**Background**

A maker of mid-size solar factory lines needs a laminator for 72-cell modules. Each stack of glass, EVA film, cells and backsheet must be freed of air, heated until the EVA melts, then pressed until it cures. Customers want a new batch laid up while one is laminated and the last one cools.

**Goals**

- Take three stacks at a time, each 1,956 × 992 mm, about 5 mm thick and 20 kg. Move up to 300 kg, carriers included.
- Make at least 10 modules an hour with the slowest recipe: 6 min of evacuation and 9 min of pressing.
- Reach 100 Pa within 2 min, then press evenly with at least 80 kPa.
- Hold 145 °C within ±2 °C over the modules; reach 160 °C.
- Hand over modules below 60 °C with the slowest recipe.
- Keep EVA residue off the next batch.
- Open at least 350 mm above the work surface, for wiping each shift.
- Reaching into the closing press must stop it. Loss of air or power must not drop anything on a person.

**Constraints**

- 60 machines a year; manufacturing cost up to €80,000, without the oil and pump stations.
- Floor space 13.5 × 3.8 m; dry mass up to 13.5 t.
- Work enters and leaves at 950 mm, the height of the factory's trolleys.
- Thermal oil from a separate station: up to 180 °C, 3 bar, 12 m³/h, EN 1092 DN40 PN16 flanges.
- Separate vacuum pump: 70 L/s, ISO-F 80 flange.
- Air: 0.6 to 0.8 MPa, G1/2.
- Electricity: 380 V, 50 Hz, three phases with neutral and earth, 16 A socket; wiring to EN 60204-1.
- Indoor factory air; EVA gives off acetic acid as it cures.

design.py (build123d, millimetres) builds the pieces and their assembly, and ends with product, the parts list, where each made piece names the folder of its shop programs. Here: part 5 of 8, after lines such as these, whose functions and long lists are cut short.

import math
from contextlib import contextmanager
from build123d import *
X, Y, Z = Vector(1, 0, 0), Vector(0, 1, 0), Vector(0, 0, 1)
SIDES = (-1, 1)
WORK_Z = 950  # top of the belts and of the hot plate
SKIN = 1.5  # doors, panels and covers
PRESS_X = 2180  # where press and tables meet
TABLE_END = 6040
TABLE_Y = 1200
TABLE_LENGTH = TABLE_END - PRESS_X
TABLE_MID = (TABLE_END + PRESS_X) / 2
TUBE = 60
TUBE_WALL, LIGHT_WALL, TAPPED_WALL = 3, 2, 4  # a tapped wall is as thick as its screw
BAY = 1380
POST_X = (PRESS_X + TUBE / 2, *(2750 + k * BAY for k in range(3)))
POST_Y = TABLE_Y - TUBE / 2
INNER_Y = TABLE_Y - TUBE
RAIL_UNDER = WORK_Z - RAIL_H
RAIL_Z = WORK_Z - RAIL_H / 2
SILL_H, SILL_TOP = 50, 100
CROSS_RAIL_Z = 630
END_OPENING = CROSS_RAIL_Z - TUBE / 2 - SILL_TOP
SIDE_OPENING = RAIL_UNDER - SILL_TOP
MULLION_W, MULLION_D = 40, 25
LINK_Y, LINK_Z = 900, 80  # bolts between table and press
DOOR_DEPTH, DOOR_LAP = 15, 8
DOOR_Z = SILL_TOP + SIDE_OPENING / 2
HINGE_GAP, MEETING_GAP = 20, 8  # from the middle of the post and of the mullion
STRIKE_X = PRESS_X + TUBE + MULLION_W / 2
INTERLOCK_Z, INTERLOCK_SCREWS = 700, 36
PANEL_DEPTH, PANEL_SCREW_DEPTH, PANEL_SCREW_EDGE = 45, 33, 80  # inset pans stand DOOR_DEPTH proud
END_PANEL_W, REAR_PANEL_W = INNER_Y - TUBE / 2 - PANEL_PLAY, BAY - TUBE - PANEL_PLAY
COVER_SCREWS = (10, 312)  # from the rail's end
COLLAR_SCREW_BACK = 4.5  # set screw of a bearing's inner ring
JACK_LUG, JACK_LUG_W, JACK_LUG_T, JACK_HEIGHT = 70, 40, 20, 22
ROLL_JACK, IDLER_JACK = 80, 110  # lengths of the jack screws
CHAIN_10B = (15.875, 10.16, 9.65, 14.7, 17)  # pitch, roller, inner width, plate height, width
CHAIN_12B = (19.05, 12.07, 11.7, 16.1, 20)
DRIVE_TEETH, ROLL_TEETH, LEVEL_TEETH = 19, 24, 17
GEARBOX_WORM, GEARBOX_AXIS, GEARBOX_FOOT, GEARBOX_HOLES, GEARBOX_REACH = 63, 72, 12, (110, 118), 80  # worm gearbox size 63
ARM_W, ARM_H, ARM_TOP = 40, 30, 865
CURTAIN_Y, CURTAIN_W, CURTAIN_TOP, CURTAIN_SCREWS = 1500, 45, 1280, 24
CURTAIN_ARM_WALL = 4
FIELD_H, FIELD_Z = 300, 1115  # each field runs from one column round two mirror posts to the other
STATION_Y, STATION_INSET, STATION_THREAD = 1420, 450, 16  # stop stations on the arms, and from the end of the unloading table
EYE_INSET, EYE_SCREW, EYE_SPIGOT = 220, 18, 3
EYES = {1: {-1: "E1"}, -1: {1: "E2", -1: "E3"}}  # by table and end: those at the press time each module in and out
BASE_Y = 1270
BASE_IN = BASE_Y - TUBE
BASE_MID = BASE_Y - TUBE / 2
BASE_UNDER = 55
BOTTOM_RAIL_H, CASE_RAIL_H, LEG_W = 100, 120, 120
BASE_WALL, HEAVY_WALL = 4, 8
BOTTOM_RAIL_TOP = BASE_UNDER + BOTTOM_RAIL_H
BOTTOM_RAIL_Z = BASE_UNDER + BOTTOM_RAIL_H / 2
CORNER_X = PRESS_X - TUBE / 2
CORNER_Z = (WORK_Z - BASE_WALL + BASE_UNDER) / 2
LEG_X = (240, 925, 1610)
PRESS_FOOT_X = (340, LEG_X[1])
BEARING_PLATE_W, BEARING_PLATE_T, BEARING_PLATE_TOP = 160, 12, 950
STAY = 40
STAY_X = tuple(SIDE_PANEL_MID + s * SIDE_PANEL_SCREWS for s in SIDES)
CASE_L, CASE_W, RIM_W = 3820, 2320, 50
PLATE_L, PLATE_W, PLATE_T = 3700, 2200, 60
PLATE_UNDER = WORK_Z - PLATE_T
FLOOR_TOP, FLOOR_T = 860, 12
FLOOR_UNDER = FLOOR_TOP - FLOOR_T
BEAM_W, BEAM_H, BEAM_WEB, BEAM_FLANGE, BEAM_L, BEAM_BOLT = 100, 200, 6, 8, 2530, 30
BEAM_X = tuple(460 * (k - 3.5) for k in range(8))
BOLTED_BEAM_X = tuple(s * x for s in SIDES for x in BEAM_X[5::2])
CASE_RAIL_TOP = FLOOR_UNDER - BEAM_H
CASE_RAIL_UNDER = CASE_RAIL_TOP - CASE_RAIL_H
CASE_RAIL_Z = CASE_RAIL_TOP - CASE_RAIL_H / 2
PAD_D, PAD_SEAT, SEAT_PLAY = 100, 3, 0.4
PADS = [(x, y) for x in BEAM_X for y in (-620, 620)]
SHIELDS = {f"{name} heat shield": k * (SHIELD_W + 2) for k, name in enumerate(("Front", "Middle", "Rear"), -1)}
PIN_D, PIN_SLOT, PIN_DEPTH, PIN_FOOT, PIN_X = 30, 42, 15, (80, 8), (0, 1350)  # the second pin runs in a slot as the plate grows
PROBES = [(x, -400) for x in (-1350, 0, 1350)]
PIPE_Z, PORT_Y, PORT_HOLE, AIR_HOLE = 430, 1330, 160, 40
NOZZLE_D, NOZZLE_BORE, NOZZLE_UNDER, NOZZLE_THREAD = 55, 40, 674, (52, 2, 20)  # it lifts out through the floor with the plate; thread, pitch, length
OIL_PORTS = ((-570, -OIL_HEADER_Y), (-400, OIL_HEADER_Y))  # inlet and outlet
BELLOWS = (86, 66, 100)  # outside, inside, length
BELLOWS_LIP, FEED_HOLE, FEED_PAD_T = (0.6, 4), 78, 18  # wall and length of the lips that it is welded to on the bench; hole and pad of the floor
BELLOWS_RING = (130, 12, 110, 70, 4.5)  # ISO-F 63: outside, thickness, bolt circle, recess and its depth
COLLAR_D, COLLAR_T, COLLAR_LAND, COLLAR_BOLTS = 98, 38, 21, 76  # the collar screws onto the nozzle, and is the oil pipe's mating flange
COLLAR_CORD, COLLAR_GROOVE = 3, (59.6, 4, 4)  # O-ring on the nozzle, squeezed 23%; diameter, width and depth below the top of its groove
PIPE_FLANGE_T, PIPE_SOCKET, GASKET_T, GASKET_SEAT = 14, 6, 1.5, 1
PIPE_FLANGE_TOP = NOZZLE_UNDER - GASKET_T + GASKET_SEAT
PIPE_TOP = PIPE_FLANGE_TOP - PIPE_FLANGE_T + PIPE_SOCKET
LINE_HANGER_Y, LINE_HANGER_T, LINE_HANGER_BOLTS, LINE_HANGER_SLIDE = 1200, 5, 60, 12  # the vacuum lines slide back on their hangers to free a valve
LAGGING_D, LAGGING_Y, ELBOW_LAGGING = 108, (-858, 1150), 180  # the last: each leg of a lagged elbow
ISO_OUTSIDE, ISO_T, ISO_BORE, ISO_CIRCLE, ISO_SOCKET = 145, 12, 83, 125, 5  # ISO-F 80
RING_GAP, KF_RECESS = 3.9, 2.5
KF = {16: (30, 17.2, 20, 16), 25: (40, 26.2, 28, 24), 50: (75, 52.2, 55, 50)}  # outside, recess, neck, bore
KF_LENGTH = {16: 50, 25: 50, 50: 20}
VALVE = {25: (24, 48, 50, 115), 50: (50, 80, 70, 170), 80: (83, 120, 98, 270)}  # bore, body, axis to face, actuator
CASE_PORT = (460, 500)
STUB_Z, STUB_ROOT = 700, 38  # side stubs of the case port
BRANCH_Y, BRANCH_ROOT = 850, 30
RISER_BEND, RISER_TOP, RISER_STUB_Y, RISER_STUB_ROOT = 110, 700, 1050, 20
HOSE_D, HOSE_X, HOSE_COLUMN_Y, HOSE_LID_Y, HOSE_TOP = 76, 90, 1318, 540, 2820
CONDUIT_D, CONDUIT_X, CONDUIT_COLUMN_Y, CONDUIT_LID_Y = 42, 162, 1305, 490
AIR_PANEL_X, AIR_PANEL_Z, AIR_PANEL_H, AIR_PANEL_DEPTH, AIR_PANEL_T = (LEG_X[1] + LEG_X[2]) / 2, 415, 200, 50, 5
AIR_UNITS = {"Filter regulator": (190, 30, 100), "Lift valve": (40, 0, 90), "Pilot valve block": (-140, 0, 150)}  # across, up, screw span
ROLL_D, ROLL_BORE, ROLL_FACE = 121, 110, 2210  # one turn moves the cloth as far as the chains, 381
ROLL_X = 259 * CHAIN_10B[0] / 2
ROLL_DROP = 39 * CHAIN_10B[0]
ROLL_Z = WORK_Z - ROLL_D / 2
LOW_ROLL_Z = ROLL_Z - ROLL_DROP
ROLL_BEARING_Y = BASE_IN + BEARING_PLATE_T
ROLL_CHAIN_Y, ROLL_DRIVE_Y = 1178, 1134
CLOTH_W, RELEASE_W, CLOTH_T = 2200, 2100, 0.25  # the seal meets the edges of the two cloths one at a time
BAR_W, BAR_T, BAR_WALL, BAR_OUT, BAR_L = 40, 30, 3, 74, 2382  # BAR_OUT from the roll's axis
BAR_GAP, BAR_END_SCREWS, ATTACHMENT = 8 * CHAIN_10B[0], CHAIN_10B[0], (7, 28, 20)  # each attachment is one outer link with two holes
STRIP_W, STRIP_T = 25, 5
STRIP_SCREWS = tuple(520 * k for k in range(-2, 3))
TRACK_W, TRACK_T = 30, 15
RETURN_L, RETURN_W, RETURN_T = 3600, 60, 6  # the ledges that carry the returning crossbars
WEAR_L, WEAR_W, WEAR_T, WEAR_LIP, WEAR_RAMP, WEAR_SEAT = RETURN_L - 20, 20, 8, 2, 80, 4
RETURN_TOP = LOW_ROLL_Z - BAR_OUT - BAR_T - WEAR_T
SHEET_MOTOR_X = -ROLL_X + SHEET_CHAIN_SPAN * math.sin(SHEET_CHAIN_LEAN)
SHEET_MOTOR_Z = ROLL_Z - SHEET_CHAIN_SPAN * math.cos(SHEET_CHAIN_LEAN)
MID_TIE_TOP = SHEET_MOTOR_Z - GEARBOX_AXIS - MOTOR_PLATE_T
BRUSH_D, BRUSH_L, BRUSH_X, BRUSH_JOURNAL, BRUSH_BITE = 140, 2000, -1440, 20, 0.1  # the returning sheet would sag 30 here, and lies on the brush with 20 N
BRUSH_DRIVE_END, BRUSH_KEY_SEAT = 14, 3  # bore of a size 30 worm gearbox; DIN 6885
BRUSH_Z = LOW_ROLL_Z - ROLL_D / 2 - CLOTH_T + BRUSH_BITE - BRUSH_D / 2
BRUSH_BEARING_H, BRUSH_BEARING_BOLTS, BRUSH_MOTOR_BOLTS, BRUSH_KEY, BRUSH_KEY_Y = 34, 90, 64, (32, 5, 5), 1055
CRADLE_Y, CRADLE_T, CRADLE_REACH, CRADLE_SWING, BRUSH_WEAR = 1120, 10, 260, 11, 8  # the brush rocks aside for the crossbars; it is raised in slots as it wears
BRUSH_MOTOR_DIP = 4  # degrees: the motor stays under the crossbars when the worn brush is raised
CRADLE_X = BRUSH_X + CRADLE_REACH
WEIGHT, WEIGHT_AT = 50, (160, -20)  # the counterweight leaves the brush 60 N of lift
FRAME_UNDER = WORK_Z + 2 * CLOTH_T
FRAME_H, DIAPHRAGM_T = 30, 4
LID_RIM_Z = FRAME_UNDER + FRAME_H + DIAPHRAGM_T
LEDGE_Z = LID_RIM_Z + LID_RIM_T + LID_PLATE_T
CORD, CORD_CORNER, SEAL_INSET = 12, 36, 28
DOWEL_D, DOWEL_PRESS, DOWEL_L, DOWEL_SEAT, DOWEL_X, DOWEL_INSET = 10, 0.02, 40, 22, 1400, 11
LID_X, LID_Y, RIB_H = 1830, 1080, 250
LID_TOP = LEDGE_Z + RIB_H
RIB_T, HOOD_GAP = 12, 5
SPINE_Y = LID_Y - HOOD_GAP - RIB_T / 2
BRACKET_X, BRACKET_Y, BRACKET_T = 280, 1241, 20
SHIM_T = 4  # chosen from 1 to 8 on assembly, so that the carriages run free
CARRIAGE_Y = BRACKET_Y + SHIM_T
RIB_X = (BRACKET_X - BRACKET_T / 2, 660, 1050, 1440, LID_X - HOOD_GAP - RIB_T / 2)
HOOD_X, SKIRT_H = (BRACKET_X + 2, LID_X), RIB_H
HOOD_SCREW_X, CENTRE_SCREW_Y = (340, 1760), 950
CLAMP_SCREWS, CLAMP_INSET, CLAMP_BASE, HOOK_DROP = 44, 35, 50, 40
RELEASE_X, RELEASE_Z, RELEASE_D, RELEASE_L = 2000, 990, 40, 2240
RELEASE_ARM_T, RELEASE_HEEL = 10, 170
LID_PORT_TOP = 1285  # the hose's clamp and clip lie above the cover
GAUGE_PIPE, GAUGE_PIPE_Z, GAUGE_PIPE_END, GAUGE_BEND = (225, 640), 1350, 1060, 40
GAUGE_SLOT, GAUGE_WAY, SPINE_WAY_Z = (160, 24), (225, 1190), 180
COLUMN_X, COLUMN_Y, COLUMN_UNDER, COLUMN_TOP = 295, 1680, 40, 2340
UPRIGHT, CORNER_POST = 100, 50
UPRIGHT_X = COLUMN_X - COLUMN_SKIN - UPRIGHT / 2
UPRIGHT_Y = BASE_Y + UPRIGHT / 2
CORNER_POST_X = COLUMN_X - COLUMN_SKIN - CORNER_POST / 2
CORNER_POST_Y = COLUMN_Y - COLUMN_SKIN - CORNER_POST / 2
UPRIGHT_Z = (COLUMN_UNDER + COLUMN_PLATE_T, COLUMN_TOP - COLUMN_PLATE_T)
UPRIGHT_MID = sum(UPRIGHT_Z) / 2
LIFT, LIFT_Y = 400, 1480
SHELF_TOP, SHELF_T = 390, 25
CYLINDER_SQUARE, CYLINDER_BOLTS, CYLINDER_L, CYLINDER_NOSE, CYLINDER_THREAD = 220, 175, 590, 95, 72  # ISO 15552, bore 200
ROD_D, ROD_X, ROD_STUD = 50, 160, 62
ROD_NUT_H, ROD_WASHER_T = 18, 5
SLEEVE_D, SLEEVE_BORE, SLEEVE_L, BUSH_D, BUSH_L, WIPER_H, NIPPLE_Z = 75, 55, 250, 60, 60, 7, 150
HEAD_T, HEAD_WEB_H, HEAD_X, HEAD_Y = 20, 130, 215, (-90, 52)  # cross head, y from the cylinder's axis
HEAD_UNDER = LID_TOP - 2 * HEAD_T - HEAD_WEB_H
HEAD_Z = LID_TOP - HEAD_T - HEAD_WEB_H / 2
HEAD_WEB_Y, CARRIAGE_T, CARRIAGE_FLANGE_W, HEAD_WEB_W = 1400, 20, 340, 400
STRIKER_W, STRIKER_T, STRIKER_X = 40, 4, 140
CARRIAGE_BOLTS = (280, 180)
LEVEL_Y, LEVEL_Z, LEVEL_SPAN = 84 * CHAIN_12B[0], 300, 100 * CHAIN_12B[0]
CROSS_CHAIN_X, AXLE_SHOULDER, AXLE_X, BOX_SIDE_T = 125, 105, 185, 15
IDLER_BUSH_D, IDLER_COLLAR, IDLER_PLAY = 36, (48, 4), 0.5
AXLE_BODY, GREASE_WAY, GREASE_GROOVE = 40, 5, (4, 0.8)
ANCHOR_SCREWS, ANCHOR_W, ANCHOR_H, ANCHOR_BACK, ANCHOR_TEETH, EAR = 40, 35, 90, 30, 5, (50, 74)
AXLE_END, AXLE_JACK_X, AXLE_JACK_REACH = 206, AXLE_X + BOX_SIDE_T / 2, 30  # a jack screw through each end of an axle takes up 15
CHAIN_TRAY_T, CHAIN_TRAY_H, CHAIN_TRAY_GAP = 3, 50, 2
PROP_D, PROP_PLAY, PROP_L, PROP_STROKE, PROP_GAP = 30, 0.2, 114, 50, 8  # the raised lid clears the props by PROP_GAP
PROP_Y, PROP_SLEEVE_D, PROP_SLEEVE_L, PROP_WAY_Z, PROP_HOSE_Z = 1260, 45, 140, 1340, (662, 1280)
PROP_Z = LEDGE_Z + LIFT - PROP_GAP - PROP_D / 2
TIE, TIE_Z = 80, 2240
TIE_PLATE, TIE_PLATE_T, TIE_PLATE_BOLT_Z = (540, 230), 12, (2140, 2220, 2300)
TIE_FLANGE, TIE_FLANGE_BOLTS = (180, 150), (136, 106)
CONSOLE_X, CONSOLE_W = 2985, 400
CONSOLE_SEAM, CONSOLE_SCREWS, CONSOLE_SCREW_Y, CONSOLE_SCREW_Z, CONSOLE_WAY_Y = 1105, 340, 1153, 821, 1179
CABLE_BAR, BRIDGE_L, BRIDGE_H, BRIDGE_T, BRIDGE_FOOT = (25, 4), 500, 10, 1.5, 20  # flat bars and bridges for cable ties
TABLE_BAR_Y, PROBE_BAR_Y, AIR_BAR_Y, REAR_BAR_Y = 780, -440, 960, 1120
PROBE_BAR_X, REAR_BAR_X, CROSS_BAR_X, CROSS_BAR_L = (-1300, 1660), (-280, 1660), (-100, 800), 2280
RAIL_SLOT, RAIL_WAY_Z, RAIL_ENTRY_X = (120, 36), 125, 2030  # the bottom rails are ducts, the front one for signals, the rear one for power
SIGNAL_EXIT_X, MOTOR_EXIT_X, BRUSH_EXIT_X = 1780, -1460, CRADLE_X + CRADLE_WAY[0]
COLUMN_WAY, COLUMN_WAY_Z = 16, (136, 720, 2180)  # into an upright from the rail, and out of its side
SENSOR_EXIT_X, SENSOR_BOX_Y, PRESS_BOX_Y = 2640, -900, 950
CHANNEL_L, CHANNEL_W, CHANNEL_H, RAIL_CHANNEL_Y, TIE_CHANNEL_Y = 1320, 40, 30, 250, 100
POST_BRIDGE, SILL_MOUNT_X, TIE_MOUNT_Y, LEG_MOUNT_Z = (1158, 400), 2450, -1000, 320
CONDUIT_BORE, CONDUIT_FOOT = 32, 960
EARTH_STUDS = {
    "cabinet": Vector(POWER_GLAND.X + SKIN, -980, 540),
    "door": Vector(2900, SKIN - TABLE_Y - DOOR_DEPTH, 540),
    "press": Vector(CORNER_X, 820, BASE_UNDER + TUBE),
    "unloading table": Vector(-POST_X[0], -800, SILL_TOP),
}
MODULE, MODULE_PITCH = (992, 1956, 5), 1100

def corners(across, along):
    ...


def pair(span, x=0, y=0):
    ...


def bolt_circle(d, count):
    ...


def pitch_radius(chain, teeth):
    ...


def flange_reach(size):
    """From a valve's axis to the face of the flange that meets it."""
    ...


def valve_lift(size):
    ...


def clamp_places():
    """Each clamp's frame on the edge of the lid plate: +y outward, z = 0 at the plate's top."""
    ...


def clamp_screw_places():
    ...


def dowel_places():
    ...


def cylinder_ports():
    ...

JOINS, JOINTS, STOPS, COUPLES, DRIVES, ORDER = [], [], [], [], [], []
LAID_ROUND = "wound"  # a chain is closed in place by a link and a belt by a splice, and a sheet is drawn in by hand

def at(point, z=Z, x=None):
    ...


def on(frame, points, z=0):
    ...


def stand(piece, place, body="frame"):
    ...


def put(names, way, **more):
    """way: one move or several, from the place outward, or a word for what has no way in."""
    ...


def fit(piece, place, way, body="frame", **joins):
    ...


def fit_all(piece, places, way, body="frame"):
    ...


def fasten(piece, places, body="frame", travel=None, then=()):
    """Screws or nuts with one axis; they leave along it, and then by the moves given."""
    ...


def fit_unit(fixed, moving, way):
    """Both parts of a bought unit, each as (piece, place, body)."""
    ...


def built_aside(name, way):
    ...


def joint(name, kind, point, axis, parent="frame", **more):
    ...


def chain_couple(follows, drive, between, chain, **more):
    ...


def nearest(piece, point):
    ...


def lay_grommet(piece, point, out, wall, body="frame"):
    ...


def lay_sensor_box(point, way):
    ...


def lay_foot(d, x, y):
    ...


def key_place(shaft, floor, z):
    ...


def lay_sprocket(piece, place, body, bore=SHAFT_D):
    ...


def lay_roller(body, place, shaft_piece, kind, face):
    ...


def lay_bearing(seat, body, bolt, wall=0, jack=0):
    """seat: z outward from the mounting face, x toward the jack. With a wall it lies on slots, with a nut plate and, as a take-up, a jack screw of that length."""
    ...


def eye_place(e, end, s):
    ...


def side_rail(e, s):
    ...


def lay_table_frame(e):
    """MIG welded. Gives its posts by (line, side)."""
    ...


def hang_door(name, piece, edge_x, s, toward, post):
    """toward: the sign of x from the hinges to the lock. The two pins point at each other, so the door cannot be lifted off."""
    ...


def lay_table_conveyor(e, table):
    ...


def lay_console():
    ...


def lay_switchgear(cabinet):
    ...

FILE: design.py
def lay_table(e, table):
    with built_aside(f"{table} table", [20 * Z, 300 * e * X]):
        posts = lay_table_frame(e)
        for s in SIDES:
            interlock = at((e * STRIKE_X, s * (TABLE_Y - MULLION_D), INTERLOCK_Z), -s * Y, e * X)
            fit("Door interlock", interlock, -100 * s * Y)
            fasten("Cap screw M4x8", on(interlock, [(0, k * INTERLOCK_SCREWS / 2) for k in SIDES], 3), travel=60)
        lay_sensor_box((e * POST_X[1], SENSOR_BOX_Y, CROSS_RAIL_Z + TUBE / 2), [20 * Z, -700 * e * X])
        for s in SIDES:
            lay_grommet("Grommet", (e * SENSOR_EXIT_X, s * POST_Y, RAIL_UNDER), -Z, side_rail(e, s))
        if e > 0:
            lay_grommet("Grommet", (CONSOLE_X, -CONSOLE_WAY_Y, RAIL_UNDER), -Z, side_rail(e, -1))
            lay_switchgear("Control cabinet-1")
        for s, side in zip(SIDES, ("front", "rear")):
            hang_door(f"{table} {side} drive door", "Narrow door", e * (POST_X[1] - HINGE_GAP), s, -e, posts[1, s])
        for n, (k, way) in enumerate(((1, 1), (2, -1), (2, 1), (3, -1)), 1):
            piece = "Control door" if (e, n) == (1, 1) else "Door"
            hang_door(f"{table} door {n}", piece, e * (POST_X[k] + way * HINGE_GAP), -1, e * way, posts[k, -1])
        for x in POST_X[1:]:
            for s in SIDES:
                lay_foot(16, e * x, s * POST_Y)
        if e > 0:
            lay_console()
        lay_table_conveyor(e, table)
        panels = [("End panel", at((e * (POST_X[3] + TUBE / 2 + DOOR_DEPTH), s * (INNER_Y + TUBE / 2) / 2, SILL_TOP + END_OPENING / 2), e * X, e * Y), END_PANEL_W, END_OPENING) for s in SIDES]
        panels += [("Rear panel", at((e * (x - BAY / 2), TABLE_Y + DOOR_DEPTH, DOOR_Z), Y, -X), REAR_PANEL_W, SIDE_OPENING) for x in POST_X[2:]]
        for piece, place, width, opening in panels:
            fasten(piece, [place], travel=60)
            for s in SIDES:
                fasten("Button screw M4x10", [place * at((s * (width / 2 - SKIN), k * (opening / 2 - PANEL_SCREW_EDGE), -PANEL_SCREW_DEPTH), -s * X) for k in SIDES], then=[-60 * Plane(place).z_dir])
        for s in SIDES:
            for end in SIDES:
                cover = at((e * (TABLE_MID + end * TABLE_LENGTH / 2), s * TABLE_Y, RAIL_Z), s * Y, e * end * X)
                fit("Bearing cover", cover, 80 * s * Y)
                fasten("Button screw M4x10", on(cover, [(-x, 0) for x in COVER_SCREWS], SKIN))
            fit("Mirror post", at((e * POST_X[1], s * CURTAIN_Y, ARM_TOP), Z, s * (X if e == s else Y)), 50 * Z)
            fasten("Cap screw M5x12", [at((e * POST_X[1], y, ARM_TOP - CURTAIN_ARM_WALL), -Z) for y, _ in pair(CURTAIN_SCREWS, s * CURTAIN_Y)], travel=50)
            for end in EYES[e]:
                fit("Photo eye", at(eye_place(e, end, s), Z, s * X), 50 * Z)
                fasten("Cap screw M4x8", [at(eye_place(e, end, s) + (e * EYE_SCREW, 0, 3))])
    fasten("Bolt M12x25", [at((e * (PRESS_X + TUBE_WALL), s * LINK_Y, LINK_Z), e * X, Y) for s in SIDES], travel=100)
    fasten("Nut M12", [at((e * (PRESS_X - BASE_WALL), s * LINK_Y, LINK_Z), -e * X, Y) for s in SIDES], travel=80)
    fit_all("Stop station", [at((e * POST_X[1], s * STATION_Y, ARM_TOP)) for s in SIDES if s >= e], 30 * Z)  # the console has the stop button of the fourth corner
    if e < 0:
        fit("Stop station", at((STATION_INSET - TABLE_END, TABLE_Y, RAIL_Z), Y), 30 * Y)


def roll_bearing_seat(e, s, z):
    return at((e * ROLL_X, s * ROLL_BEARING_Y, z), s * Y, Z)


def air_panel_place():
    return at((AIR_PANEL_X, BASE_IN - AIR_PANEL_DEPTH, AIR_PANEL_Z), Y, -X)


def lay_base():
    """Two MIG-welded side frames that stand outside the transport chains."""
    legs, rails, corner_legs = {}, {}, {}
    tie_z = BASE_UNDER + TUBE / 2
    with built_aside("base", 200 * Z):
        rails[-1] = fit("Front bottom rail", at((0, -BASE_MID, BOTTOM_RAIL_Z), Z, -X), 100 * Z)
        ties = [fit("Floor tie", at((x, 0, tie_z)), 100 * Y, weld=[rails[-1]]) for x in (-LEG_X[1], 0, LEG_X[1])]
        rails[1] = fit("Rear bottom rail", at((0, BASE_MID, BOTTOM_RAIL_Z)), 100 * Y, weld=ties)
        for s in SIDES:
            for x in (e * x for e in SIDES for x in LEG_X):
                legs[x, s] = fit("Base leg", at((x, s * BASE_MID, (BOTTOM_RAIL_TOP + CASE_RAIL_UNDER) / 2)), 100 * s * Y, weld=[rails[s]])
            uprights = [leg for (_, side), leg in legs.items() if side == s]
            top = fit("Case rail", at((0, s * BASE_MID, CASE_RAIL_Z), Z, s * X), 200 * Z, weld=uprights)
            for e in SIDES:
                leg = corner_legs[e, s] = fit("Switch leg" if (e, s) == (1, -1) else "Corner leg", at((e * CORNER_X, s * BASE_MID, CORNER_Z)), 100 * e * X, weld=[rails[s], top])
                fit("Leg cap", at((e * CORNER_X, s * BASE_MID, WORK_Z - BASE_WALL)), 50 * Z, weld=[leg])
                plate_y = s * (BASE_IN + BEARING_PLATE_T / 2) + e * BEARING_PLATE_T / 2
                fit("Upper bearing plate", at((e * ROLL_X, plate_y, ROLL_Z), -e * Y, e * X), 100 * s * Y, weld=[top, leg])
                lower = fit("Lower bearing plate", at((e * ROLL_X, plate_y, LOW_ROLL_Z), -e * Y, e * X), 100 * s * Y, weld=[rails[s], top, leg])
                fit("Jack lug", roll_bearing_seat(e, s, LOW_ROLL_Z) * Pos(JACK_LUG, 0, 0), 70 * s * Y, weld=[lower])
                for x in STAY_X:
                    fit("Panel stay", at((e * x, s * (BASE_Y - STAY / 2), CASE_RAIL_TOP), Z, s * X), 100 * s * Y, weld=[top])
                for x in (*PRESS_FOOT_X, CORNER_X):
                    fit("Press foot plate", at((e * x, s * BASE_MID, BASE_UNDER), -Z, X), -50 * Z, weld=[leg if x == CORNER_X else rails[s]])
            ledge = at((0, s * (BASE_IN - RETURN_W), RETURN_TOP), Z, s * X)
            track = fit("Return track", ledge, -100 * s * Y, weld=uprights)
            fit("Wear strip", ledge, -50 * s * Y, clamp=[track])
            fasten("Button screw M5x10", [ledge * Pos(0, WEAR_W / 2, WEAR_SEAT)])
        strand = LEVEL_Z - pitch_radius(CHAIN_12B, LEVEL_TEETH) - CHAIN_12B[3] / 2
        fit("Chain tray", at((0, 0, strand - CHAIN_TRAY_GAP)), 2600 * Y, weld=[legs[e * LEG_X[0], s] for e in SIDES for s in SIDES])
        middle_ties = []
        for e in SIDES:
            fit("End tie", at((e * CORNER_X, 0, tie_z), Z, e * X), 100 * e * X, weld=[corner_legs[e, s] for s in SIDES])
            middle_ties.append(fit("Box tie" if e > 0 else "Middle tie", at((e * LEG_X[2], 0, MID_TIE_TOP - TUBE / 2)), 800 * Z, weld=[legs[e * LEG_X[2], s] for s in SIDES]))
        fit("Sheet motor plate", at((SHEET_MOTOR_X, ROLL_DRIVE_Y - GEARBOX_REACH, MID_TIE_TOP)), 800 * Z, weld=middle_ties[:1])
        fit("Air panel", air_panel_place(), [-80 * Y, 800 * Z], weld=[legs[x, 1] for x in LEG_X[1:]])
        fit("Cable channel", at((LEG_X[2], TIE_CHANNEL_Y, MID_TIE_TOP)), 800 * Z, weld=middle_ties[1:])
        fit("Tie mount", at((LEG_X[2], TIE_MOUNT_Y, MID_TIE_TOP), Z, Y), 800 * Z, weld=middle_ties[1:])
        fit("Tie mount", at((LEG_W / 2 - LEG_X[2], BASE_MID, LEG_MOUNT_Z), X, Z), [20 * X, 100 * Y], weld=[legs[-LEG_X[2], 1]])
        fit("Earth stud", at(EARTH_STUDS["press"]), 50 * Z, weld=[nearest("End tie", EARTH_STUDS["press"])])
        for s, x in zip(SIDES, (SIGNAL_EXIT_X, MOTOR_EXIT_X)):
            lay_grommet("Slot grommet", (x, s * BASE_MID, BOTTOM_RAIL_TOP), Z, rails[s])
            for e in SIDES:
                lay_grommet("Slot grommet", (e * RAIL_ENTRY_X, s * BASE_IN, RAIL_WAY_Z), -s * Y, rails[s])
        fit("Rail gland", at((BRUSH_EXIT_X, BASE_IN, RAIL_WAY_Z), -Y), -50 * Y)
        lay_sensor_box((LEG_X[2], PRESS_BOX_Y, MID_TIE_TOP), 100 * Z)
        lay_cradle(rails)
        for x in (*PRESS_FOOT_X, CORNER_X):
            for point in corners(2 * x, 2 * BASE_MID):
                lay_foot(24, *point)


def lay_cradle(rails):
    body, pivot = "brush cradle", Vector(CRADLE_X, 0, BOTTOM_RAIL_Z)
    seats = [at(pivot + y * Y, -Y, X) for y in (-CRADLE_Y, CRADLE_Y + CRADLE_T)]
    with built_aside(body, [10 * Z, -60 * X, -250 * Z]):
        weight = fit("Counterweight", at(pivot + WEIGHT_AT[0] * X + WEIGHT_AT[1] * Z), 100 * Z, body)
        for s, side, seat in zip(SIDES, ("Front", "Rear"), seats):
            arm = fit(f"{side} cradle arm", seat, 50 * s * Y, body, weld=[weight])
            fit("Cradle bush", seat, 20 * s * Y, body, press=[arm])
    for s in SIDES:
        fit("Cradle pin", at(pivot + s * CRADLE_Y * Y, s * Y), 200 * s * Y, weld=[rails[s]])
    joint(body, "hinge", pivot, -Y, range=[0, CRADLE_SWING], holds_by="load")
    STOPS.append({"joint": body, "at": 0, "between": [arm, "Floor tie-1"]})


def lay_brush():
    """With one sheet unclamped it lifts out between the chains, and leaves between two front legs."""
    cradle, axis = "brush cradle", Vector(BRUSH_X, 0, BRUSH_Z)
    roller, hub, bearing = at(axis, Y, X), at(axis + CRADLE_Y * Y, -Y, X), at(axis - CRADLE_Y * Y, Y, X)
    motor, behind = hub * Rot(0, 0, -BRUSH_MOTOR_DIP), at((0, 0, -CRADLE_T), -Z, X)
    with built_aside("brush", [180 * Z, -2600 * Y]):
        fit("Brush roller", roller, 100 * Z, "brush")
        fit("Key 5x5x32", key_place(roller, BRUSH_DRIVE_END / 2 - BRUSH_KEY_SEAT, BRUSH_KEY_Y), 20 * X, "brush")
        unit = fit_unit(("Brush motor", motor, cradle), ("Brush motor hub", hub, "brush"), 100 * Y)
        fit_unit(("Brush bearing", bearing, cradle), ("Brush bearing insert", bearing, "brush"), -60 * Y)
        fasten("Set screw M6x6", [bearing * at((-BRUSH_JOURNAL / 2 - 6, 0, BRUSH_BEARING_H - COLLAR_SCREW_BACK), -X)], "brush")
    fasten("Bolt M10x35", on(bearing, pair(BRUSH_BEARING_BOLTS), 11), cradle)
    fasten("Nut M10", on(bearing * behind, pair(BRUSH_BEARING_BOLTS)), cradle, 15, [-100 * Z])
    fasten("Cap screw M8x20", on(motor * behind, pair(BRUSH_MOTOR_BOLTS)), cradle, then=[-100 * Z])
    joint("brush", "hinge", axis, -Y, cradle)
    DRIVES.append({"joint": "brush", "by": unit, "rated": 7, "peak": 14, "speed": 560, "brake": False})  # 90 W, 1400 rpm, 15:1


@contextmanager
def kf_joint(size, face, out, flange, body="frame", lug=None, then=()):
    """The ring goes on the flange, then the mate, which the caller adds to the list, then the clamp."""
    middle = at(face + RING_GAP / 2 * out, out, lug)
    fit(f"KF{size} ring", middle, [15 * out, *then], body)
    mates = [flange]
    yield mates
    for piece, place in ((f"KF{size} clamp jaw", middle * Rot(180, 0, 0)), (f"KF{size} clamp", middle)):
        fit(piece, place, [KF[size][0] / 2 * Plane(place).y_dir, *then], body, clamp=mates)


def bolt_iso_flange(flange):
    for e in SIDES:
        fasten("Cap screw M8x25", on(flange, [(x, y) for x, y in bolt_circle(ISO_CIRCLE, 8) if e * x > 0], ISO_T), travel=40, then=[150 * e * X])


def lay_valve(name, size, centre, actuator, side_port, way):
    place = at(centre, actuator, side_port)
    unit = fit_unit((f"DN{size} valve", place), (f"DN{size} poppet", place, name), way)
    force = {25: 300, 50: 900, 80: 2300}[size]  # actuators of 25, 45 and 70 bore at 0.6 MPa
    joint(name, "slide", centre, actuator, range=[0, valve_lift(size)])
    STOPS.extend({"joint": name, "at": end, "between": unit[::-1]} for end in (0, valve_lift(size)))
    DRIVES.append({"joint": name, "by": unit, "rated": force, "peak": force, "speed": 50, "brake": True})  # its brake is the spring that holds it shut
    return unit[0]


def lay_case():
    """Welded tight from inside, then milled. Gives the case's floor and the stubs of its port."""
    port = Vector(*CASE_PORT, STUB_Z)
    with built_aside("lower case", 600 * Z):
        floor = fit("Case floor", at((0, 0, FLOOR_UNDER)), 100 * Z)
        sides = [fit("Case side rim", at((0, s * (CASE_W - RIM_W) / 2, FLOOR_TOP)), 150 * Z, weld=[floor]) for s in SIDES]
        track_z = ROLL_Z + pitch_radius(CHAIN_10B, ROLL_TEETH) - CHAIN_10B[3] / 2
        for s, rim in zip(SIDES, sides):
            fit("Case end rim", at((s * (CASE_L - RIM_W) / 2, 0, FLOOR_TOP)), 150 * Z, weld=[floor, *sides])
            fit("Chain track", at((0, s * (CASE_W + TRACK_W) / 2, track_z)), 50 * s * Y, weld=[rim])
        for x in PIN_X:
            fit("Plate pin", at((x, 0, FLOOR_TOP)), 150 * Z, weld=[floor])
        for x, y in OIL_PORTS:
            fit("Feedthrough pad", at((x, y, FLOOR_UNDER - FEED_PAD_T)), -100 * Z, weld=[floor])
        tube = fit("Case port tube", at(port), -100 * Z, weld=[floor])
        fit("ISO flange", at((*CASE_PORT, PIPE_Z + flange_reach(80))), -50 * Z, weld=[tube])
        stubs = [fit(f"KF{size} stub", at(port + s * (STUB_ROOT + KF_LENGTH[size]) * Y, -s * Y), 50 * s * Y, weld=[tube]) for s, size in zip(SIDES, (25, 16))]
        beams = {x: fit("Case beam", at((x, 0, CASE_RAIL_TOP), Z, Y), -400 * Z, weld=[floor]) for x in BEAM_X}
        bars = [fit(piece, at((0, y, CASE_RAIL_TOP - CABLE_BAR[1])), -50 * Z, weld=[beam for x, beam in beams.items() if span[0] < x < span[1]])
                for piece, y, span in (("Probe cable bar", PROBE_BAR_Y, PROBE_BAR_X), ("Rear cable bar", AIR_BAR_Y, REAR_BAR_X), ("Rear cable bar", REAR_BAR_Y, REAR_BAR_X))]
        for x in CROSS_BAR_X:
            fit("Cross cable bar", at((x, 0, CASE_RAIL_TOP), Z, Y), [10 * Z, 2500 * Y], weld=bars)
    fasten("Flange bolt M8x20", [at((x + s * BEAM_BOLT, s * BASE_MID, CASE_RAIL_TOP + BEAM_FLANGE)) for x in BOLTED_BEAM_X for s in SIDES])
    return floor, stubs


def lay_feedthrough(name, x, y):
    """A bellows with both flanges, welded and leak tested on the bench, is screwed up the nozzle and bolted to the floor's pad."""
    _, t, circle, _, _ = BELLOWS_RING
    face = at((x, y, FLOOR_UNDER - FEED_PAD_T - RING_GAP), -Z, X)
    low = face.position.Z - t - BELLOWS[2]
    fit("ISO63 ring", face * Pos(0, 0, -RING_GAP / 2), -300 * Z)
    with built_aside(f"oil {name} bellows", -300 * Z):
        ring = fit("Bellows ring", face, 50 * Z)
        bellows = fit("Oil bellows", at((x, y, low)), -50 * Z, weld=[ring])
        collar = fit("Bellows collar", at((x, y, low - COLLAR_T)), -50 * Z, weld=[bellows])
        fit("Collar O-ring", at((x, y, low - COLLAR_GROOVE[2] - COLLAR_GROOVE[1] / 2)), 150 * Z, snap=[collar])
    for s in SIDES:
        fasten("Cap screw M8x30", on(face, [(u, v) for u, v in bolt_circle(circle, 4) if s * v < 0], t), then=[80 * s * Y, -200 * Z])


def lay_hot_plate(floor):
    middle = WORK_Z - PLATE_T / 2
    for piece, y in SHIELDS.items():
        fit(piece, at((0, y, FLOOR_TOP)), 200 * Z, rests=[floor])
    fit_all("Insulating pad", [at((x, y, FLOOR_TOP - PAD_SEAT)) for x, y in PADS], 200 * Z)
    with built_aside("hot plate", 400 * Z):
        hot_plate = fit("Hot plate", at((0, 0, PLATE_UNDER)), 100 * Z)
        for s in SIDES:
            fit("Header bar", at((0, s * PLATE_W / 2, middle), -s * Y, X), 40 * s * Y, weld=[hot_plate])
        for x, y in OIL_PORTS:
            fit("Oil nozzle", at((x, y, NOZZLE_UNDER)), -50 * Z, weld=[hot_plate])
    for (x, y), name in zip(OIL_PORTS, ("inlet", "outlet")):
        lay_feedthrough(name, x, y)
        face = at((x, y, PIPE_FLANGE_TOP), -Z, X)
        with built_aside(f"oil {name} line", [-170 * Z, 2500 * Y]):  # unbolted, it drops and leaves to the rear
            pipe = fit(f"Oil {name} pipe", at((x, y, PIPE_TOP)), 100 * Z)
            fit("Oil pipe flange", face, 50 * Z, weld=[pipe])
            fit("Oil gasket", at((x, y, NOZZLE_UNDER - GASKET_T)), 50 * Z)
        for s in SIDES:
            fasten("Cap screw M8x30", on(face, [(u, v) for u, v in bolt_circle(COLLAR_BOLTS, 4) if s * u > 0], PIPE_FLANGE_T), travel=50, then=[40 * s * X, -300 * Z])
        if y < 0:
            fit("Pipe lagging", at((x, LAGGING_Y[0], PIPE_Z), Y), 2400 * Y, press=[pipe])  # a slit shell, taped shut round the pipe
        fit("Oil pipe hanger", at((x, BASE_MID, PIPE_Z), -Y, X), 150 * Y, weld=["Case rail-2"])
        fit("Oil flange", at((x, PORT_Y, PIPE_Z), -Y, X), 50 * Y, weld=[pipe])
        fit("Elbow lagging", at((x, y, PIPE_Z)), "wound")
    fit_all("Thermocouple", [at((x, y, FLOOR_UNDER)) for x, y in PROBES], -300 * Z)


def bolt_line_hanger(x):
    fasten("Flange bolt M8x20", on(at((x, BASE_MID, CASE_RAIL_UNDER - LINE_HANGER_T), -Z, X), pair(LINE_HANGER_BOLTS)), then=[40 * Y, 130 * Z])


def lay_vacuum_lines(stubs):
    main, branch, upper = Vector(*CASE_PORT, PIPE_Z), Vector(CASE_PORT[0], BRANCH_Y, PIPE_Z), Vector(HOSE_X, BRANCH_Y, PIPE_Z)
    vent_face, gauge_face = (Vector(CASE_PORT[0], CASE_PORT[1] + s * (STUB_ROOT + KF_LENGTH[25]), STUB_Z) for s in SIDES)
    press_face, riser_top = Vector(HOSE_X + RISER_STUB_ROOT + KF_LENGTH[25], RISER_STUB_Y, PIPE_Z), Vector(HOSE_X, HOSE_COLUMN_Y, RISER_TOP)
    fit("ISO80 ring", at(main + (flange_reach(80) - RING_GAP / 2) * Z), -30 * Z)
    lay_valve("lower vacuum valve", 80, main, -Y, Z, -30 * Z)
    bolt_iso_flange(at(main + flange_reach(80) * Z))
    fit("ISO80 ring", at(main + (flange_reach(80) - RING_GAP / 2) * Y, Y), 30 * Y)
    inlet = at(main + flange_reach(80) * Y, Y, X)
    with built_aside("manifold", [10 * Y, 60 * X, -170 * Z, -400 * Y]):
        tube = fit("Manifold tube", at(branch, Y, X), 100 * Z)
        fit("Manifold hanger", at((CASE_PORT[0], LINE_HANGER_Y, PIPE_Z), -Y, X), 150 * Y, weld=[tube])
        fit("ISO flange", inlet, -50 * Y, weld=[tube])
        fit("ISO flange", at((CASE_PORT[0], PORT_Y, PIPE_Z), -Y, X), 50 * Y, weld=[tube])
        arm = fit("Branch tube", at(branch - BRANCH_ROOT * X, -X), -50 * X, weld=[tube])
        flange = fit("KF50 flange", at(upper + flange_reach(50) * X, X), -50 * X, weld=[arm])
    bolt_iso_flange(inlet)
    bolt_line_hanger(CASE_PORT[0])
    with kf_joint(50, upper + flange_reach(50) * X, -X, flange, lug=Z) as mates:
        mates.append(valve := lay_valve("upper vacuum valve", 50, upper, -Y, X, -30 * X))
    with kf_joint(50, upper + VALVE[50][2] * Y, Y, valve, lug=Z, then=[130 * Z, -2400 * X]) as mates, built_aside("riser", [230 * Y, -100 * Z, 300 * Y]):
        riser = fit("Riser pipe", at((HOSE_X, RISER_STUB_Y, PIPE_Z)), 100 * Z)
        fit("Riser hanger", at((HOSE_X, LINE_HANGER_Y, PIPE_Z), -Y, X), -300 * Y, weld=[riser])
        mates.append(fit("KF50 flange", at(upper + flange_reach(50) * Y, Y), -50 * Y, weld=[riser]))
        outlet = fit("KF50 flange", at(riser_top, -Z), 50 * Z, weld=[riser])
        stub = fit("KF25 stub", at(press_face, -X), 50 * X, weld=[riser])
    bolt_line_hanger(HOSE_X)
    with kf_joint(25, press_face, X, stub, lug=Z, then=[120 * Z, -150 * Y, -2400 * X]) as mates:
        mates.append(lay_valve("press valve", 25, press_face + flange_reach(25) * X, X, -Z, 30 * X))
    with kf_joint(50, riser_top, Z, outlet, lug=-X) as mates:
        mates.append(fit("Hose tail", at(riser_top + RING_GAP * Z), 300 * Z))
    with kf_joint(25, vent_face, -Y, stubs[0], lug=X, then=[120 * X]) as mates:
        mates.append(lay_valve("vent valve", 25, vent_face - flange_reach(25) * Y, -Y, -Z, [-30 * Y, 120 * X]))
    with kf_joint(16, gauge_face, Y, stubs[1], lug=X, then=[120 * X]) as mates:
        mates.append(fit("Vacuum gauge", at(gauge_face + RING_GAP * Y, Y), [30 * Y, 120 * X]))
    for piece, (x, y, span) in AIR_UNITS.items():
        fit(piece, air_panel_place() * Pos(x, y), 150 * Y)
        fasten("Button screw M5x10", on(air_panel_place(), pair(span, x, y), 4))

def lay_sheet_transport(pinion):
    wheels = {}
    for e, z, body in ((-1, ROLL_Z, "drive roll"), (1, ROLL_Z, "inlet roll"), (-1, LOW_ROLL_Z, "lower outlet roll"), (1, LOW_ROLL_Z, "lower inlet roll")):
        with built_aside(body, 200 * Z if z == ROLL_Z else [-250 * e * X, -2700 * Y]):
            lay_roller(body, at((e * ROLL_X, 0, z), Y, X), "Roll shaft", "Roll", ROLL_FACE)
            if body == "drive roll":
                driven = lay_sprocket("Drive sprocket", at((e * ROLL_X, ROLL_DRIVE_Y, z), Y, X), body)
            wheels[body] = [lay_sprocket("Transport sprocket", at((e * ROLL_X, s * ROLL_CHAIN_Y, z), s * Y, X), body) for s in SIDES]
        for s in SIDES:
            lay_bearing(roll_bearing_seat(e, s, z), body, *(("Bolt M10x25",) if z == ROLL_Z else ("Bolt M10x35", BEARING_PLATE_T, ROLL_JACK)))
    top, bottom = Vector(-ROLL_X, ROLL_DRIVE_Y, ROLL_Z), Vector(SHEET_MOTOR_X, ROLL_DRIVE_Y, SHEET_MOTOR_Z)
    chain = fit("Sheet drive chain", at((top + bottom) / 2, Y, (bottom - top).cross(Y)), LAID_ROUND)
    chain_couple("drive roll", "sheet motor", [driven, pinion], chain)
    middle = ROLL_Z - ROLL_DROP / 2
    chains = [fit("Transport chain", at((0, s * ROLL_CHAIN_Y, middle), -Y, X), LAID_ROUND) for s in SIDES]
    drivers = wheels.pop("drive roll")
    for body, followers in wheels.items():
        for follower, driver, chain in zip(followers, drivers, chains):
            chain_couple(body, "drive roll", [follower, driver], chain)
    lay_brush()
    for up in SIDES:
        bars = [at((e * (ROLL_X + BAR_OUT), 0, middle + up * BAR_GAP / 2), e * X, Y) for e in SIDES]
        for bar in bars:
            fasten("Crossbar", [bar], travel=80)
            fasten("Cap screw M5x10", on(bar, corners(2 * ROLL_CHAIN_Y, BAR_END_SCREWS), BAR_WALL), travel=45)
        fit("Carrier sheet", at((0, 0, middle), up * Z, up * X), LAID_ROUND)
        for bar in bars:
            fit("Clamp strip", bar * Pos(0, 0, -CLOTH_T - STRIP_T), [-10 * Plane(bar).z_dir, -up * BAR_GAP / 2 * Z, 100 * Plane(bar).z_dir])
            fasten("Cap screw M5x8", on(bar, [(x, 0) for x in STRIP_SCREWS], BAR_WALL), travel=45)


def lay_modules():
    """They ride on the carrier sheet and the belts"""
    ahead = {"lid": LIFT}
    for k in (-1, 0, 1):
        name, point = f"module {k + 2}", (k * MODULE_PITCH, 0, WORK_Z + CLOTH_T)
        fit("Solar module", at(point), 100 * Z, name)
        joint(name, "slide", point, -X, range=[0, TABLE_MID], loose=True, after=dict(ahead))
        ahead[name] = TABLE_MID


def lay_lid():
    """Gives the flanges of its two ports."""
    clamps = [Pos(0, 0, LEDGE_Z) * Location(place) for place in clamp_places()]
    with built_aside("lid", 1500 * Z):
        deck = fit("Lid plate", at((0, 0, LEDGE_Z)), 100 * Z, "lid")
        sides = [fit("Lid side rim", at((0, s * CASE_W / 2, LID_RIM_Z), Z, s * X), -50 * Z, "lid", weld=[deck]) for s in SIDES]
        for e in SIDES:
            fit("Lid end rim", at((e * CASE_L / 2, 0, LID_RIM_Z), Z, -e * Y), -50 * Z, "lid", weld=[deck, *sides])
        tube = fit("Lid port tube", at((HOSE_X, HOSE_LID_Y, LEDGE_Z)), 100 * Z, "lid", weld=[deck])
        port = fit("KF50 flange", at((HOSE_X, HOSE_LID_Y, LID_PORT_TOP), -Z), 100 * Z, "lid", weld=[tube])
        pipe = fit("Gauge pipe", at((*GAUGE_PIPE, LEDGE_Z)), 200 * Z, "lid", weld=[deck])
        stub = fit("KF16 stub", at((GAUGE_PIPE[0], GAUGE_PIPE_END, GAUGE_PIPE_Z), -Y), 50 * Y, "lid", weld=[pipe])
        ribs = [fit("Lid centre rib" if x == RIB_X[0] else "Lid rib", at((e * x, 0, LEDGE_Z)), 400 * Z, "lid", weld=[deck]) for x in RIB_X for e in SIDES]
        for s in SIDES:
            spine = fit("Lid spine", at((0, s * SPINE_Y, LEDGE_Z)), 150 * s * Y, "lid", weld=[deck, *ribs])
            cheeks = [fit("Bracket cheek", at((e * RIB_X[0], s * (SPINE_Y + RIB_T / 2), LEDGE_Z), Z, s * X), 200 * s * Y, "lid", weld=[deck, spine]) for e in SIDES]
            fit("Bracket face", at((0, s * BRACKET_Y, LID_TOP - RIB_H / 2), -s * Y, X), 50 * s * Y, "lid", weld=cheeks)
            for e in SIDES:
                fit("Release arm", at((e * RELEASE_X, (s * (RELEASE_L + RELEASE_ARM_T) + e * RELEASE_ARM_T) / 2, RELEASE_Z), -e * Y, e * X), 400 * Z, "lid", weld=[deck])
        fit("Seal cord", at((0, 0, LID_RIM_Z + CORD / 2 - 1)), -50 * Z, "lid", snap=sides)
        with built_aside("diaphragm frame", -100 * Z):
            sides = [fit("Frame side bar", at((0, -CASE_W / 2, FRAME_UNDER), Z, -X), 50 * Z, "lid")]
            ends = [fit("Frame end bar", at((e * CASE_L / 2, 0, FRAME_UNDER), Z, -e * Y), 50 * Z, "lid", weld=sides) for e in SIDES]
            sides.append(fit("Frame side bar", at((0, CASE_W / 2, FRAME_UNDER)), 50 * Z, "lid", weld=ends))
            for place in clamps:
                out = Plane(place).y_dir
                bar = sides[out.Y > 0] if abs(out.Y) > 0.5 else ends[out.X > 0]
                fit("Frame hook", place * Pos(0, 0, -HOOK_DROP), 30 * out, "lid", weld=[bar])
            for x, y in dowel_places():
                fit("Dowel 10x40", at((x, y, FRAME_UNDER + FRAME_H - DOWEL_SEAT)), 50 * Z, "lid", press=[sides[y > 0]])
            fit("Diaphragm", at((0, 0, LID_RIM_Z - DIAPHRAGM_T)), 50 * Z, "lid")  # air bulges it down onto the modules
            fit("Seal cord", at((0, 0, WORK_Z + CORD / 2)), -50 * Z, "lid", snap=sides)
        for place in clamps:
            toe = Plane(place * Pos(0, CLAMP_BASE / 2 - CLAMP_INSET))
            put([stand("Latch clamp", place, "lid")], 100 * toe.y_dir, turn={"at": toe.origin, "axis": toe.x_dir, "angle": -6})
        fasten("Cap screw M6x12", [at(point + (LEDGE_Z + 3) * Z) for point in clamp_screw_places()], "lid")
        for e in SIDES:
            fit("Release rod", at((e * RELEASE_X, 0, RELEASE_Z), Y, -X), 80 * e * X, "lid")
            for s in SIDES:
                fasten("Bolt M10x25", [at((e * RELEASE_X, s * (RELEASE_L / 2 + RELEASE_ARM_T), RELEASE_Z), s * Y)], "lid")
        fit("Release sheet", at((0, 0, FRAME_UNDER)), LAID_ROUND, "lid")
    joint("lid", "slide", (0, 0, LID_TOP), Z, range=[0, LIFT])
    return port, stub


def lay_lid_covers(port, stub):
    face, gauge = Vector(HOSE_X, HOSE_LID_Y, LID_PORT_TOP), Vector(GAUGE_PIPE[0], GAUGE_PIPE_END, GAUGE_PIPE_Z)
    with built_aside("lid centre cover", [35 * Z, -80 * X, 200 * Z]):
        cover = fit("Lid centre cover", at((0, 0, LID_TOP)), 50 * Z, "lid")
        lay_grommet("Cover grommet", (*GAUGE_WAY, LID_TOP + SKIN), Z, cover, "lid")
        fit("Conduit gland", at((CONDUIT_X, CONDUIT_LID_Y, LID_TOP + SKIN)), 50 * Z, "lid")
        fit("Gland nut", at((CONDUIT_X, CONDUIT_LID_Y, LID_TOP), -Z), -50 * Z, "lid")
    for e, end in zip(SIDES, ("outlet", "inlet")):
        with built_aside(f"{end} hood", 300 * Z):
            hood = fit("Lid hood", at((e * sum(HOOD_X) / 2, 0, LID_TOP), Z, e * X), 50 * Z, "lid")
            for s in SIDES:
                fit("Hood skirt", at((e * sum(HOOD_X) / 2, s * (LID_Y - SKIN), LID_TOP + SKIN - SKIRT_H / 2), s * Y, X), 50 * s * Y, "lid", weld=[hood])
    screws = [*corners(2 * RIB_X[0], 2 * CENTRE_SCREW_Y), *(q for x in HOOD_SCREW_X for q in corners(2 * x, 2 * SPINE_Y))]
    fasten("Button screw M5x10", on(Pos(), screws, LID_TOP + SKIN), "lid")
    with kf_joint(50, face, Z, port, "lid", (Y - X).normalized()) as mates:
        mates.append(fit("Hose tail", at(face + RING_GAP * Z), 200 * Z, "lid"))
    with kf_joint(16, gauge, Y, stub, "lid", -X) as mates:
        mates.append(fit("Vacuum gauge", at(gauge + RING_GAP * Y, Y), 30 * Y, "lid"))


def lay_prop(s, side, upright):
    """It springs out under the lid each time that this is up, and whenever air or current fail; the lid settles on it."""
    body, mouth = f"{side} prop", at((s * UPRIGHT_X, s * PROP_Y, PROP_Z), s * Y, s * X)
    seat = mouth * Pos(0, 0, PROP_SLEEVE_L)
    fit("Prop sleeve", mouth, -150 * s * Y, weld=[upright])
    unit = fit_unit(("Prop cylinder", seat), ("Prop cylinder rod", seat, body), [55 * s * Y, 150 * s * X])
    fit("Lid prop", mouth, -150 * s * Y, body)
    joint(body, "slide", mouth.position, -s * Y, range=[0, PROP_STROKE], after={"lid": LIFT})
    STOPS.extend({"joint": body, "at": end, "between": unit[::-1]} for end in (0, PROP_STROKE))
    DRIVES.append({"joint": body, "by": unit, "rated": 580, "peak": 800, "speed": 200, "brake": False})  # bore 40 at 0.6 and 0.8 MPa, less its spring of 40 to 80 N


def lay_column_frame(s, side):
    def level(z):
        return at((0, s * LIFT_Y, z), Z, s * X)

    with built_aside(f"{side} column", 300 * s * Y):
        base = fit("Column base", level(COLUMN_UNDER), 100 * Z)
        posts = [fit("Prop upright" if e == s else "Switch upright" if s > 0 else "Column upright", at((e * UPRIGHT_X, s * UPRIGHT_Y, UPRIGHT_MID), Z, s * X), -150 * s * Y, weld=[base]) for e in SIDES]
        walls = [fit("Sprocket box side", at((e * (AXLE_X + BOX_SIDE_T / 2), s * LEVEL_Y, LEVEL_Z), s * X, s * Y), 350 * s * Y, weld=[base]) for e in SIDES]
        fit("Cylinder shelf", level(SHELF_TOP - SHELF_T), 350 * s * Y, weld=walls)
        posts += [fit("Column corner post", at((e * CORNER_POST_X, s * CORNER_POST_Y, UPRIGHT_MID)), 100 * s * Y, weld=[base]) for e in SIDES]
        top = fit(f"{side.title()} column top", level(UPRIGHT_Z[1]), 100 * Z, weld=posts)
        for e in SIDES:
            fit("Axle hanger", at((e * (AXLE_X + BOX_SIDE_T / 2), s * LEVEL_Y, LEVEL_Z + LEVEL_SPAN), s * X, s * Y), 150 * s * Y, weld=[top])
        stops = [fit("Stop tube", place, -100 * Z, weld=[top]) for place in on(level(LID_TOP + LIFT), pair(2 * ROD_X))]
        for e, upright in zip(SIDES, posts):
            fit("Curtain bracket", at((e * UPRIGHT_X, s * (BASE_Y + UPRIGHT), FIELD_Z), s * Y, e * X), [20 * s * Y, 100 * e * X], weld=[upright])
        if s > 0:
            fit("Tie mount", at((UPRIGHT_X - UPRIGHT / 2, CONDUIT_COLUMN_Y, CONDUIT_FOOT), -X, Z), [-20 * X, -100 * Y], weld=posts[1:2])
        for e in SIDES[s < 0 :]:
            lay_grommet("Upright grommet", (e * (UPRIGHT_X - UPRIGHT / 2), s * UPRIGHT_Y, COLUMN_WAY_Z[s]), -e * X, posts[e > 0])
        lay_prop(s, side, posts[s > 0])
        lay_foot(24, 0, s * LIFT_Y)
        cylinder = fit_unit(("Lift cylinder", level(SHELF_TOP)), ("Cylinder rod", level(SHELF_TOP), "lid"), 350 * s * Y)
        fasten("Bolt M16x45", on(level(SHELF_TOP - SHELF_T) * at((0, 0, 0), -Z, X), corners(CYLINDER_BOLTS, CYLINDER_BOLTS)))
        for piece, port, way in zip(("Pilot check valve", "Reducing check valve"), cylinder_ports(), (Z - s * X, -Z - s * X)):
            fit(piece, level(SHELF_TOP) * at(port, -Y, way), -150 * s * Y)
        fasten("Thin nut M36", [level(HEAD_UNDER - ROD_NUT_H)], "lid", 100)
    for x, z, wall in [(e * UPRIGHT_X, *rail) for e in SIDES for rail in ((BOTTOM_RAIL_Z, BASE_WALL), (CASE_RAIL_Z, HEAVY_WALL))]:
        fasten("Bolt M16x35", [at((x, s * (BASE_Y + HEAVY_WALL), z), s * Y)], travel=170)
        fasten("Nut M16", [at((x, s * (BASE_Y - wall), z), -s * Y)], travel=120)
    fasten("Cap screw M20x20", on(level(COLUMN_TOP), pair(2 * UPRIGHT_X, 0, UPRIGHT_Y - LIFT_Y)))  # they close the holes for eye bolts
    DRIVES.append({"joint": "lid", "by": cylinder, "rated": 18850, "peak": 25100, "speed": 40, "brake": True})  # bore 200 at 0.6 and 0.8 MPa; its brake is the check valves that shut both its ends
    return stops[-1]


def lay_carriage(s, side, stop):
    def level(z):
        return at((0, s * LIFT_Y, z), Z, s * X)

    seat = at((0, s * CARRIAGE_Y, LID_TOP - RIB_H / 2), s * Y, X)
    with built_aside(f"{side} carriage", [140 * Z, 500 * s * Y]):
        web = fit("Carriage web", at((0, s * HEAD_WEB_Y, HEAD_Z), s * Y, X), 100 * Z, "lid")
        arm = fit("Carriage arm", at((0, s * (HEAD_WEB_Y + CARRIAGE_Y + CARRIAGE_T) / 2, HEAD_Z)), -50 * s * Y, "lid", weld=[web])
        flange = fit("Carriage flange", seat, -50 * s * Y, "lid", weld=[arm])
        plates = [fit("Carriage bottom plate", level(HEAD_UNDER), -150 * Z, "lid", weld=[web]), fit("Carriage top plate", level(LID_TOP - HEAD_T), 50 * Z, "lid", weld=[web])]
        places = [at((e * s * ROD_X, s * LIFT_Y, LID_TOP - SLEEVE_L), Z, e * s * X) for e in SIDES]
        for place, guide in zip(places, [fit("Guide sleeve", place, 300 * Z, "lid", weld=plates) for place in places]):
            fit("Guide bush", place, -80 * Z, "lid", press=[guide])
            fit("Guide bush", place * Pos(0, 0, SLEEVE_L - WIPER_H - BUSH_L), 80 * Z, "lid", press=[guide])
            fit("Rod wiper", place * Pos(0, 0, SLEEVE_L - WIPER_H), 20 * Z, "lid", press=[guide])
            fasten("Grease nipple", [place * at((SLEEVE_D / 2, 0, NIPPLE_Z), X)], "lid", 40)
    fit("Carriage shim", seat * Pos(0, 0, -SHIM_T), 300 * Z, "lid")
    fasten("Bolt M16x45", on(seat, corners(*CARRIAGE_BOLTS), CARRIAGE_T), "lid", then=[400 * Z, -300 * s * Y])
    if s > 0:
        fit("Switch striker", at((-STRIKER_X, CARRIAGE_Y + STRIKER_T, LID_TOP), -Y, X), [20 * Z, -200 * Y], "lid", weld=[flange])
    fit("Thin nut M36", level(HEAD_UNDER + HEAD_T), [40 * Z, 250 * s * Y], "lid")
    fit_all("Guide rod", on(level(SHELF_TOP), pair(2 * ROD_X)), 2000 * Z)
    fasten("Washer M36", on(level(COLUMN_TOP), pair(2 * ROD_X)), travel=80)
    fasten("Lock nut M36", on(level(COLUMN_TOP + ROD_WASHER_T), pair(2 * ROD_X)), travel=80)
    STOPS.append({"joint": "lid", "at": LIFT, "between": [guide, stop]})


def lay_levelling():
    """In each of two planes the lid pulls the same strand in both columns, and a chain under the press ties their sprockets."""
    wheels, bodies = {}, {}
    for s, side in zip(SIDES, ("front", "rear")):
        for z, level, mouth, nipple in ((LEVEL_Z, "lower", s * Y, s * Y), (LEVEL_Z + LEVEL_SPAN, "upper", Z, -Z)):
            middle = Vector(0, s * LEVEL_Y, z)
            with built_aside(f"{side} {level} axle", [40 * mouth, 200 * s * Y]):
                fit("Level axle", at(middle, X, nipple.cross(X)), 100 * Z)
                fasten("Grease nipple", [at(middle + AXLE_BODY / 2 * nipple, nipple)], travel=20)
                for e, end in zip(SIDES, ("outlet", "inlet")):
                    place, body = at((e * ROD_X, s * LEVEL_Y, z), e * X, e * Y), f"{side} {level} {end} sprocket"
                    wheels[s, level, e], bodies[s, level, e] = fit(f"{level.title()} level sprocket", place, 100 * e * X, body), body
                    fit("Sprocket bush", place * Pos(0, 0, AXLE_SHOULDER + IDLER_PLAY - ROD_X), 100 * e * X, body, press=[wheels[s, level, e]])
                    joint(body, "hinge", place.position, X)
            fasten("Set screw M12x60", [at(middle + e * AXLE_JACK_X * X + AXLE_JACK_REACH * mouth, mouth) for e in SIDES], travel=50, then=[150 * s * Y])
        for e in SIDES:
            seat = at((e * ROD_X, s * LEVEL_Y, LID_TOP), Z, -e * Y)
            anchor = fit("Chain anchor", seat, 200 * s * Y, "lid")
            fasten("Cap screw M10x110", on(seat, pair(ANCHOR_SCREWS), ANCHOR_H), "lid")
            chain = fit("Upright chain", at((e * ROD_X, s * LEVEL_Y, LEVEL_Z + LEVEL_SPAN / 2), e * X, e * Y), LAID_ROUND)
            chain_couple(bodies[s, "upper", e], "lid", [wheels[s, "upper", e], anchor], chain, ratio=math.degrees(-e / pitch_radius(CHAIN_12B, LEVEL_TEETH)))
            chain_couple(bodies[s, "lower", e], bodies[s, "upper", e], [wheels[s, level, e] for level in ("lower", "upper")], chain)
    for e in SIDES:
        chain = fit("Cross chain", at((e * CROSS_CHAIN_X, 0, LEVEL_Z), e * X, e * Y), LAID_ROUND)
        chain_couple(bodies[1, "lower", e], bodies[-1, "lower", e], [wheels[s, "lower", e] for s in (1, -1)], chain)


def lay_portal():
    seats = [at((0, s * BASE_Y, TIE_Z), -s * Y, s * X) for s in SIDES]
    for seat in seats:
        fasten("Tie plate", [seat], travel=50)
        fasten("Flange bolt M8x20", on(seat, [q for z in TIE_PLATE_BOLT_Z for q in pair(2 * UPRIGHT_X, 0, z - TIE_Z)], TIE_PLATE_T))
    with built_aside("tie bar", 300 * Z):
        bar = fit("Tie bar", at((0, 0, TIE_Z)), 100 * Z)
        for s, seat in zip(SIDES, seats):
            fit("Tie flange", seat * Pos(0, 0, TIE_PLATE_T), 50 * s * Y, weld=[bar])
    for seat in seats:
        fasten("Bolt M12x25", on(seat, corners(*TIE_FLANGE_BOLTS), 2 * TIE_PLATE_T))
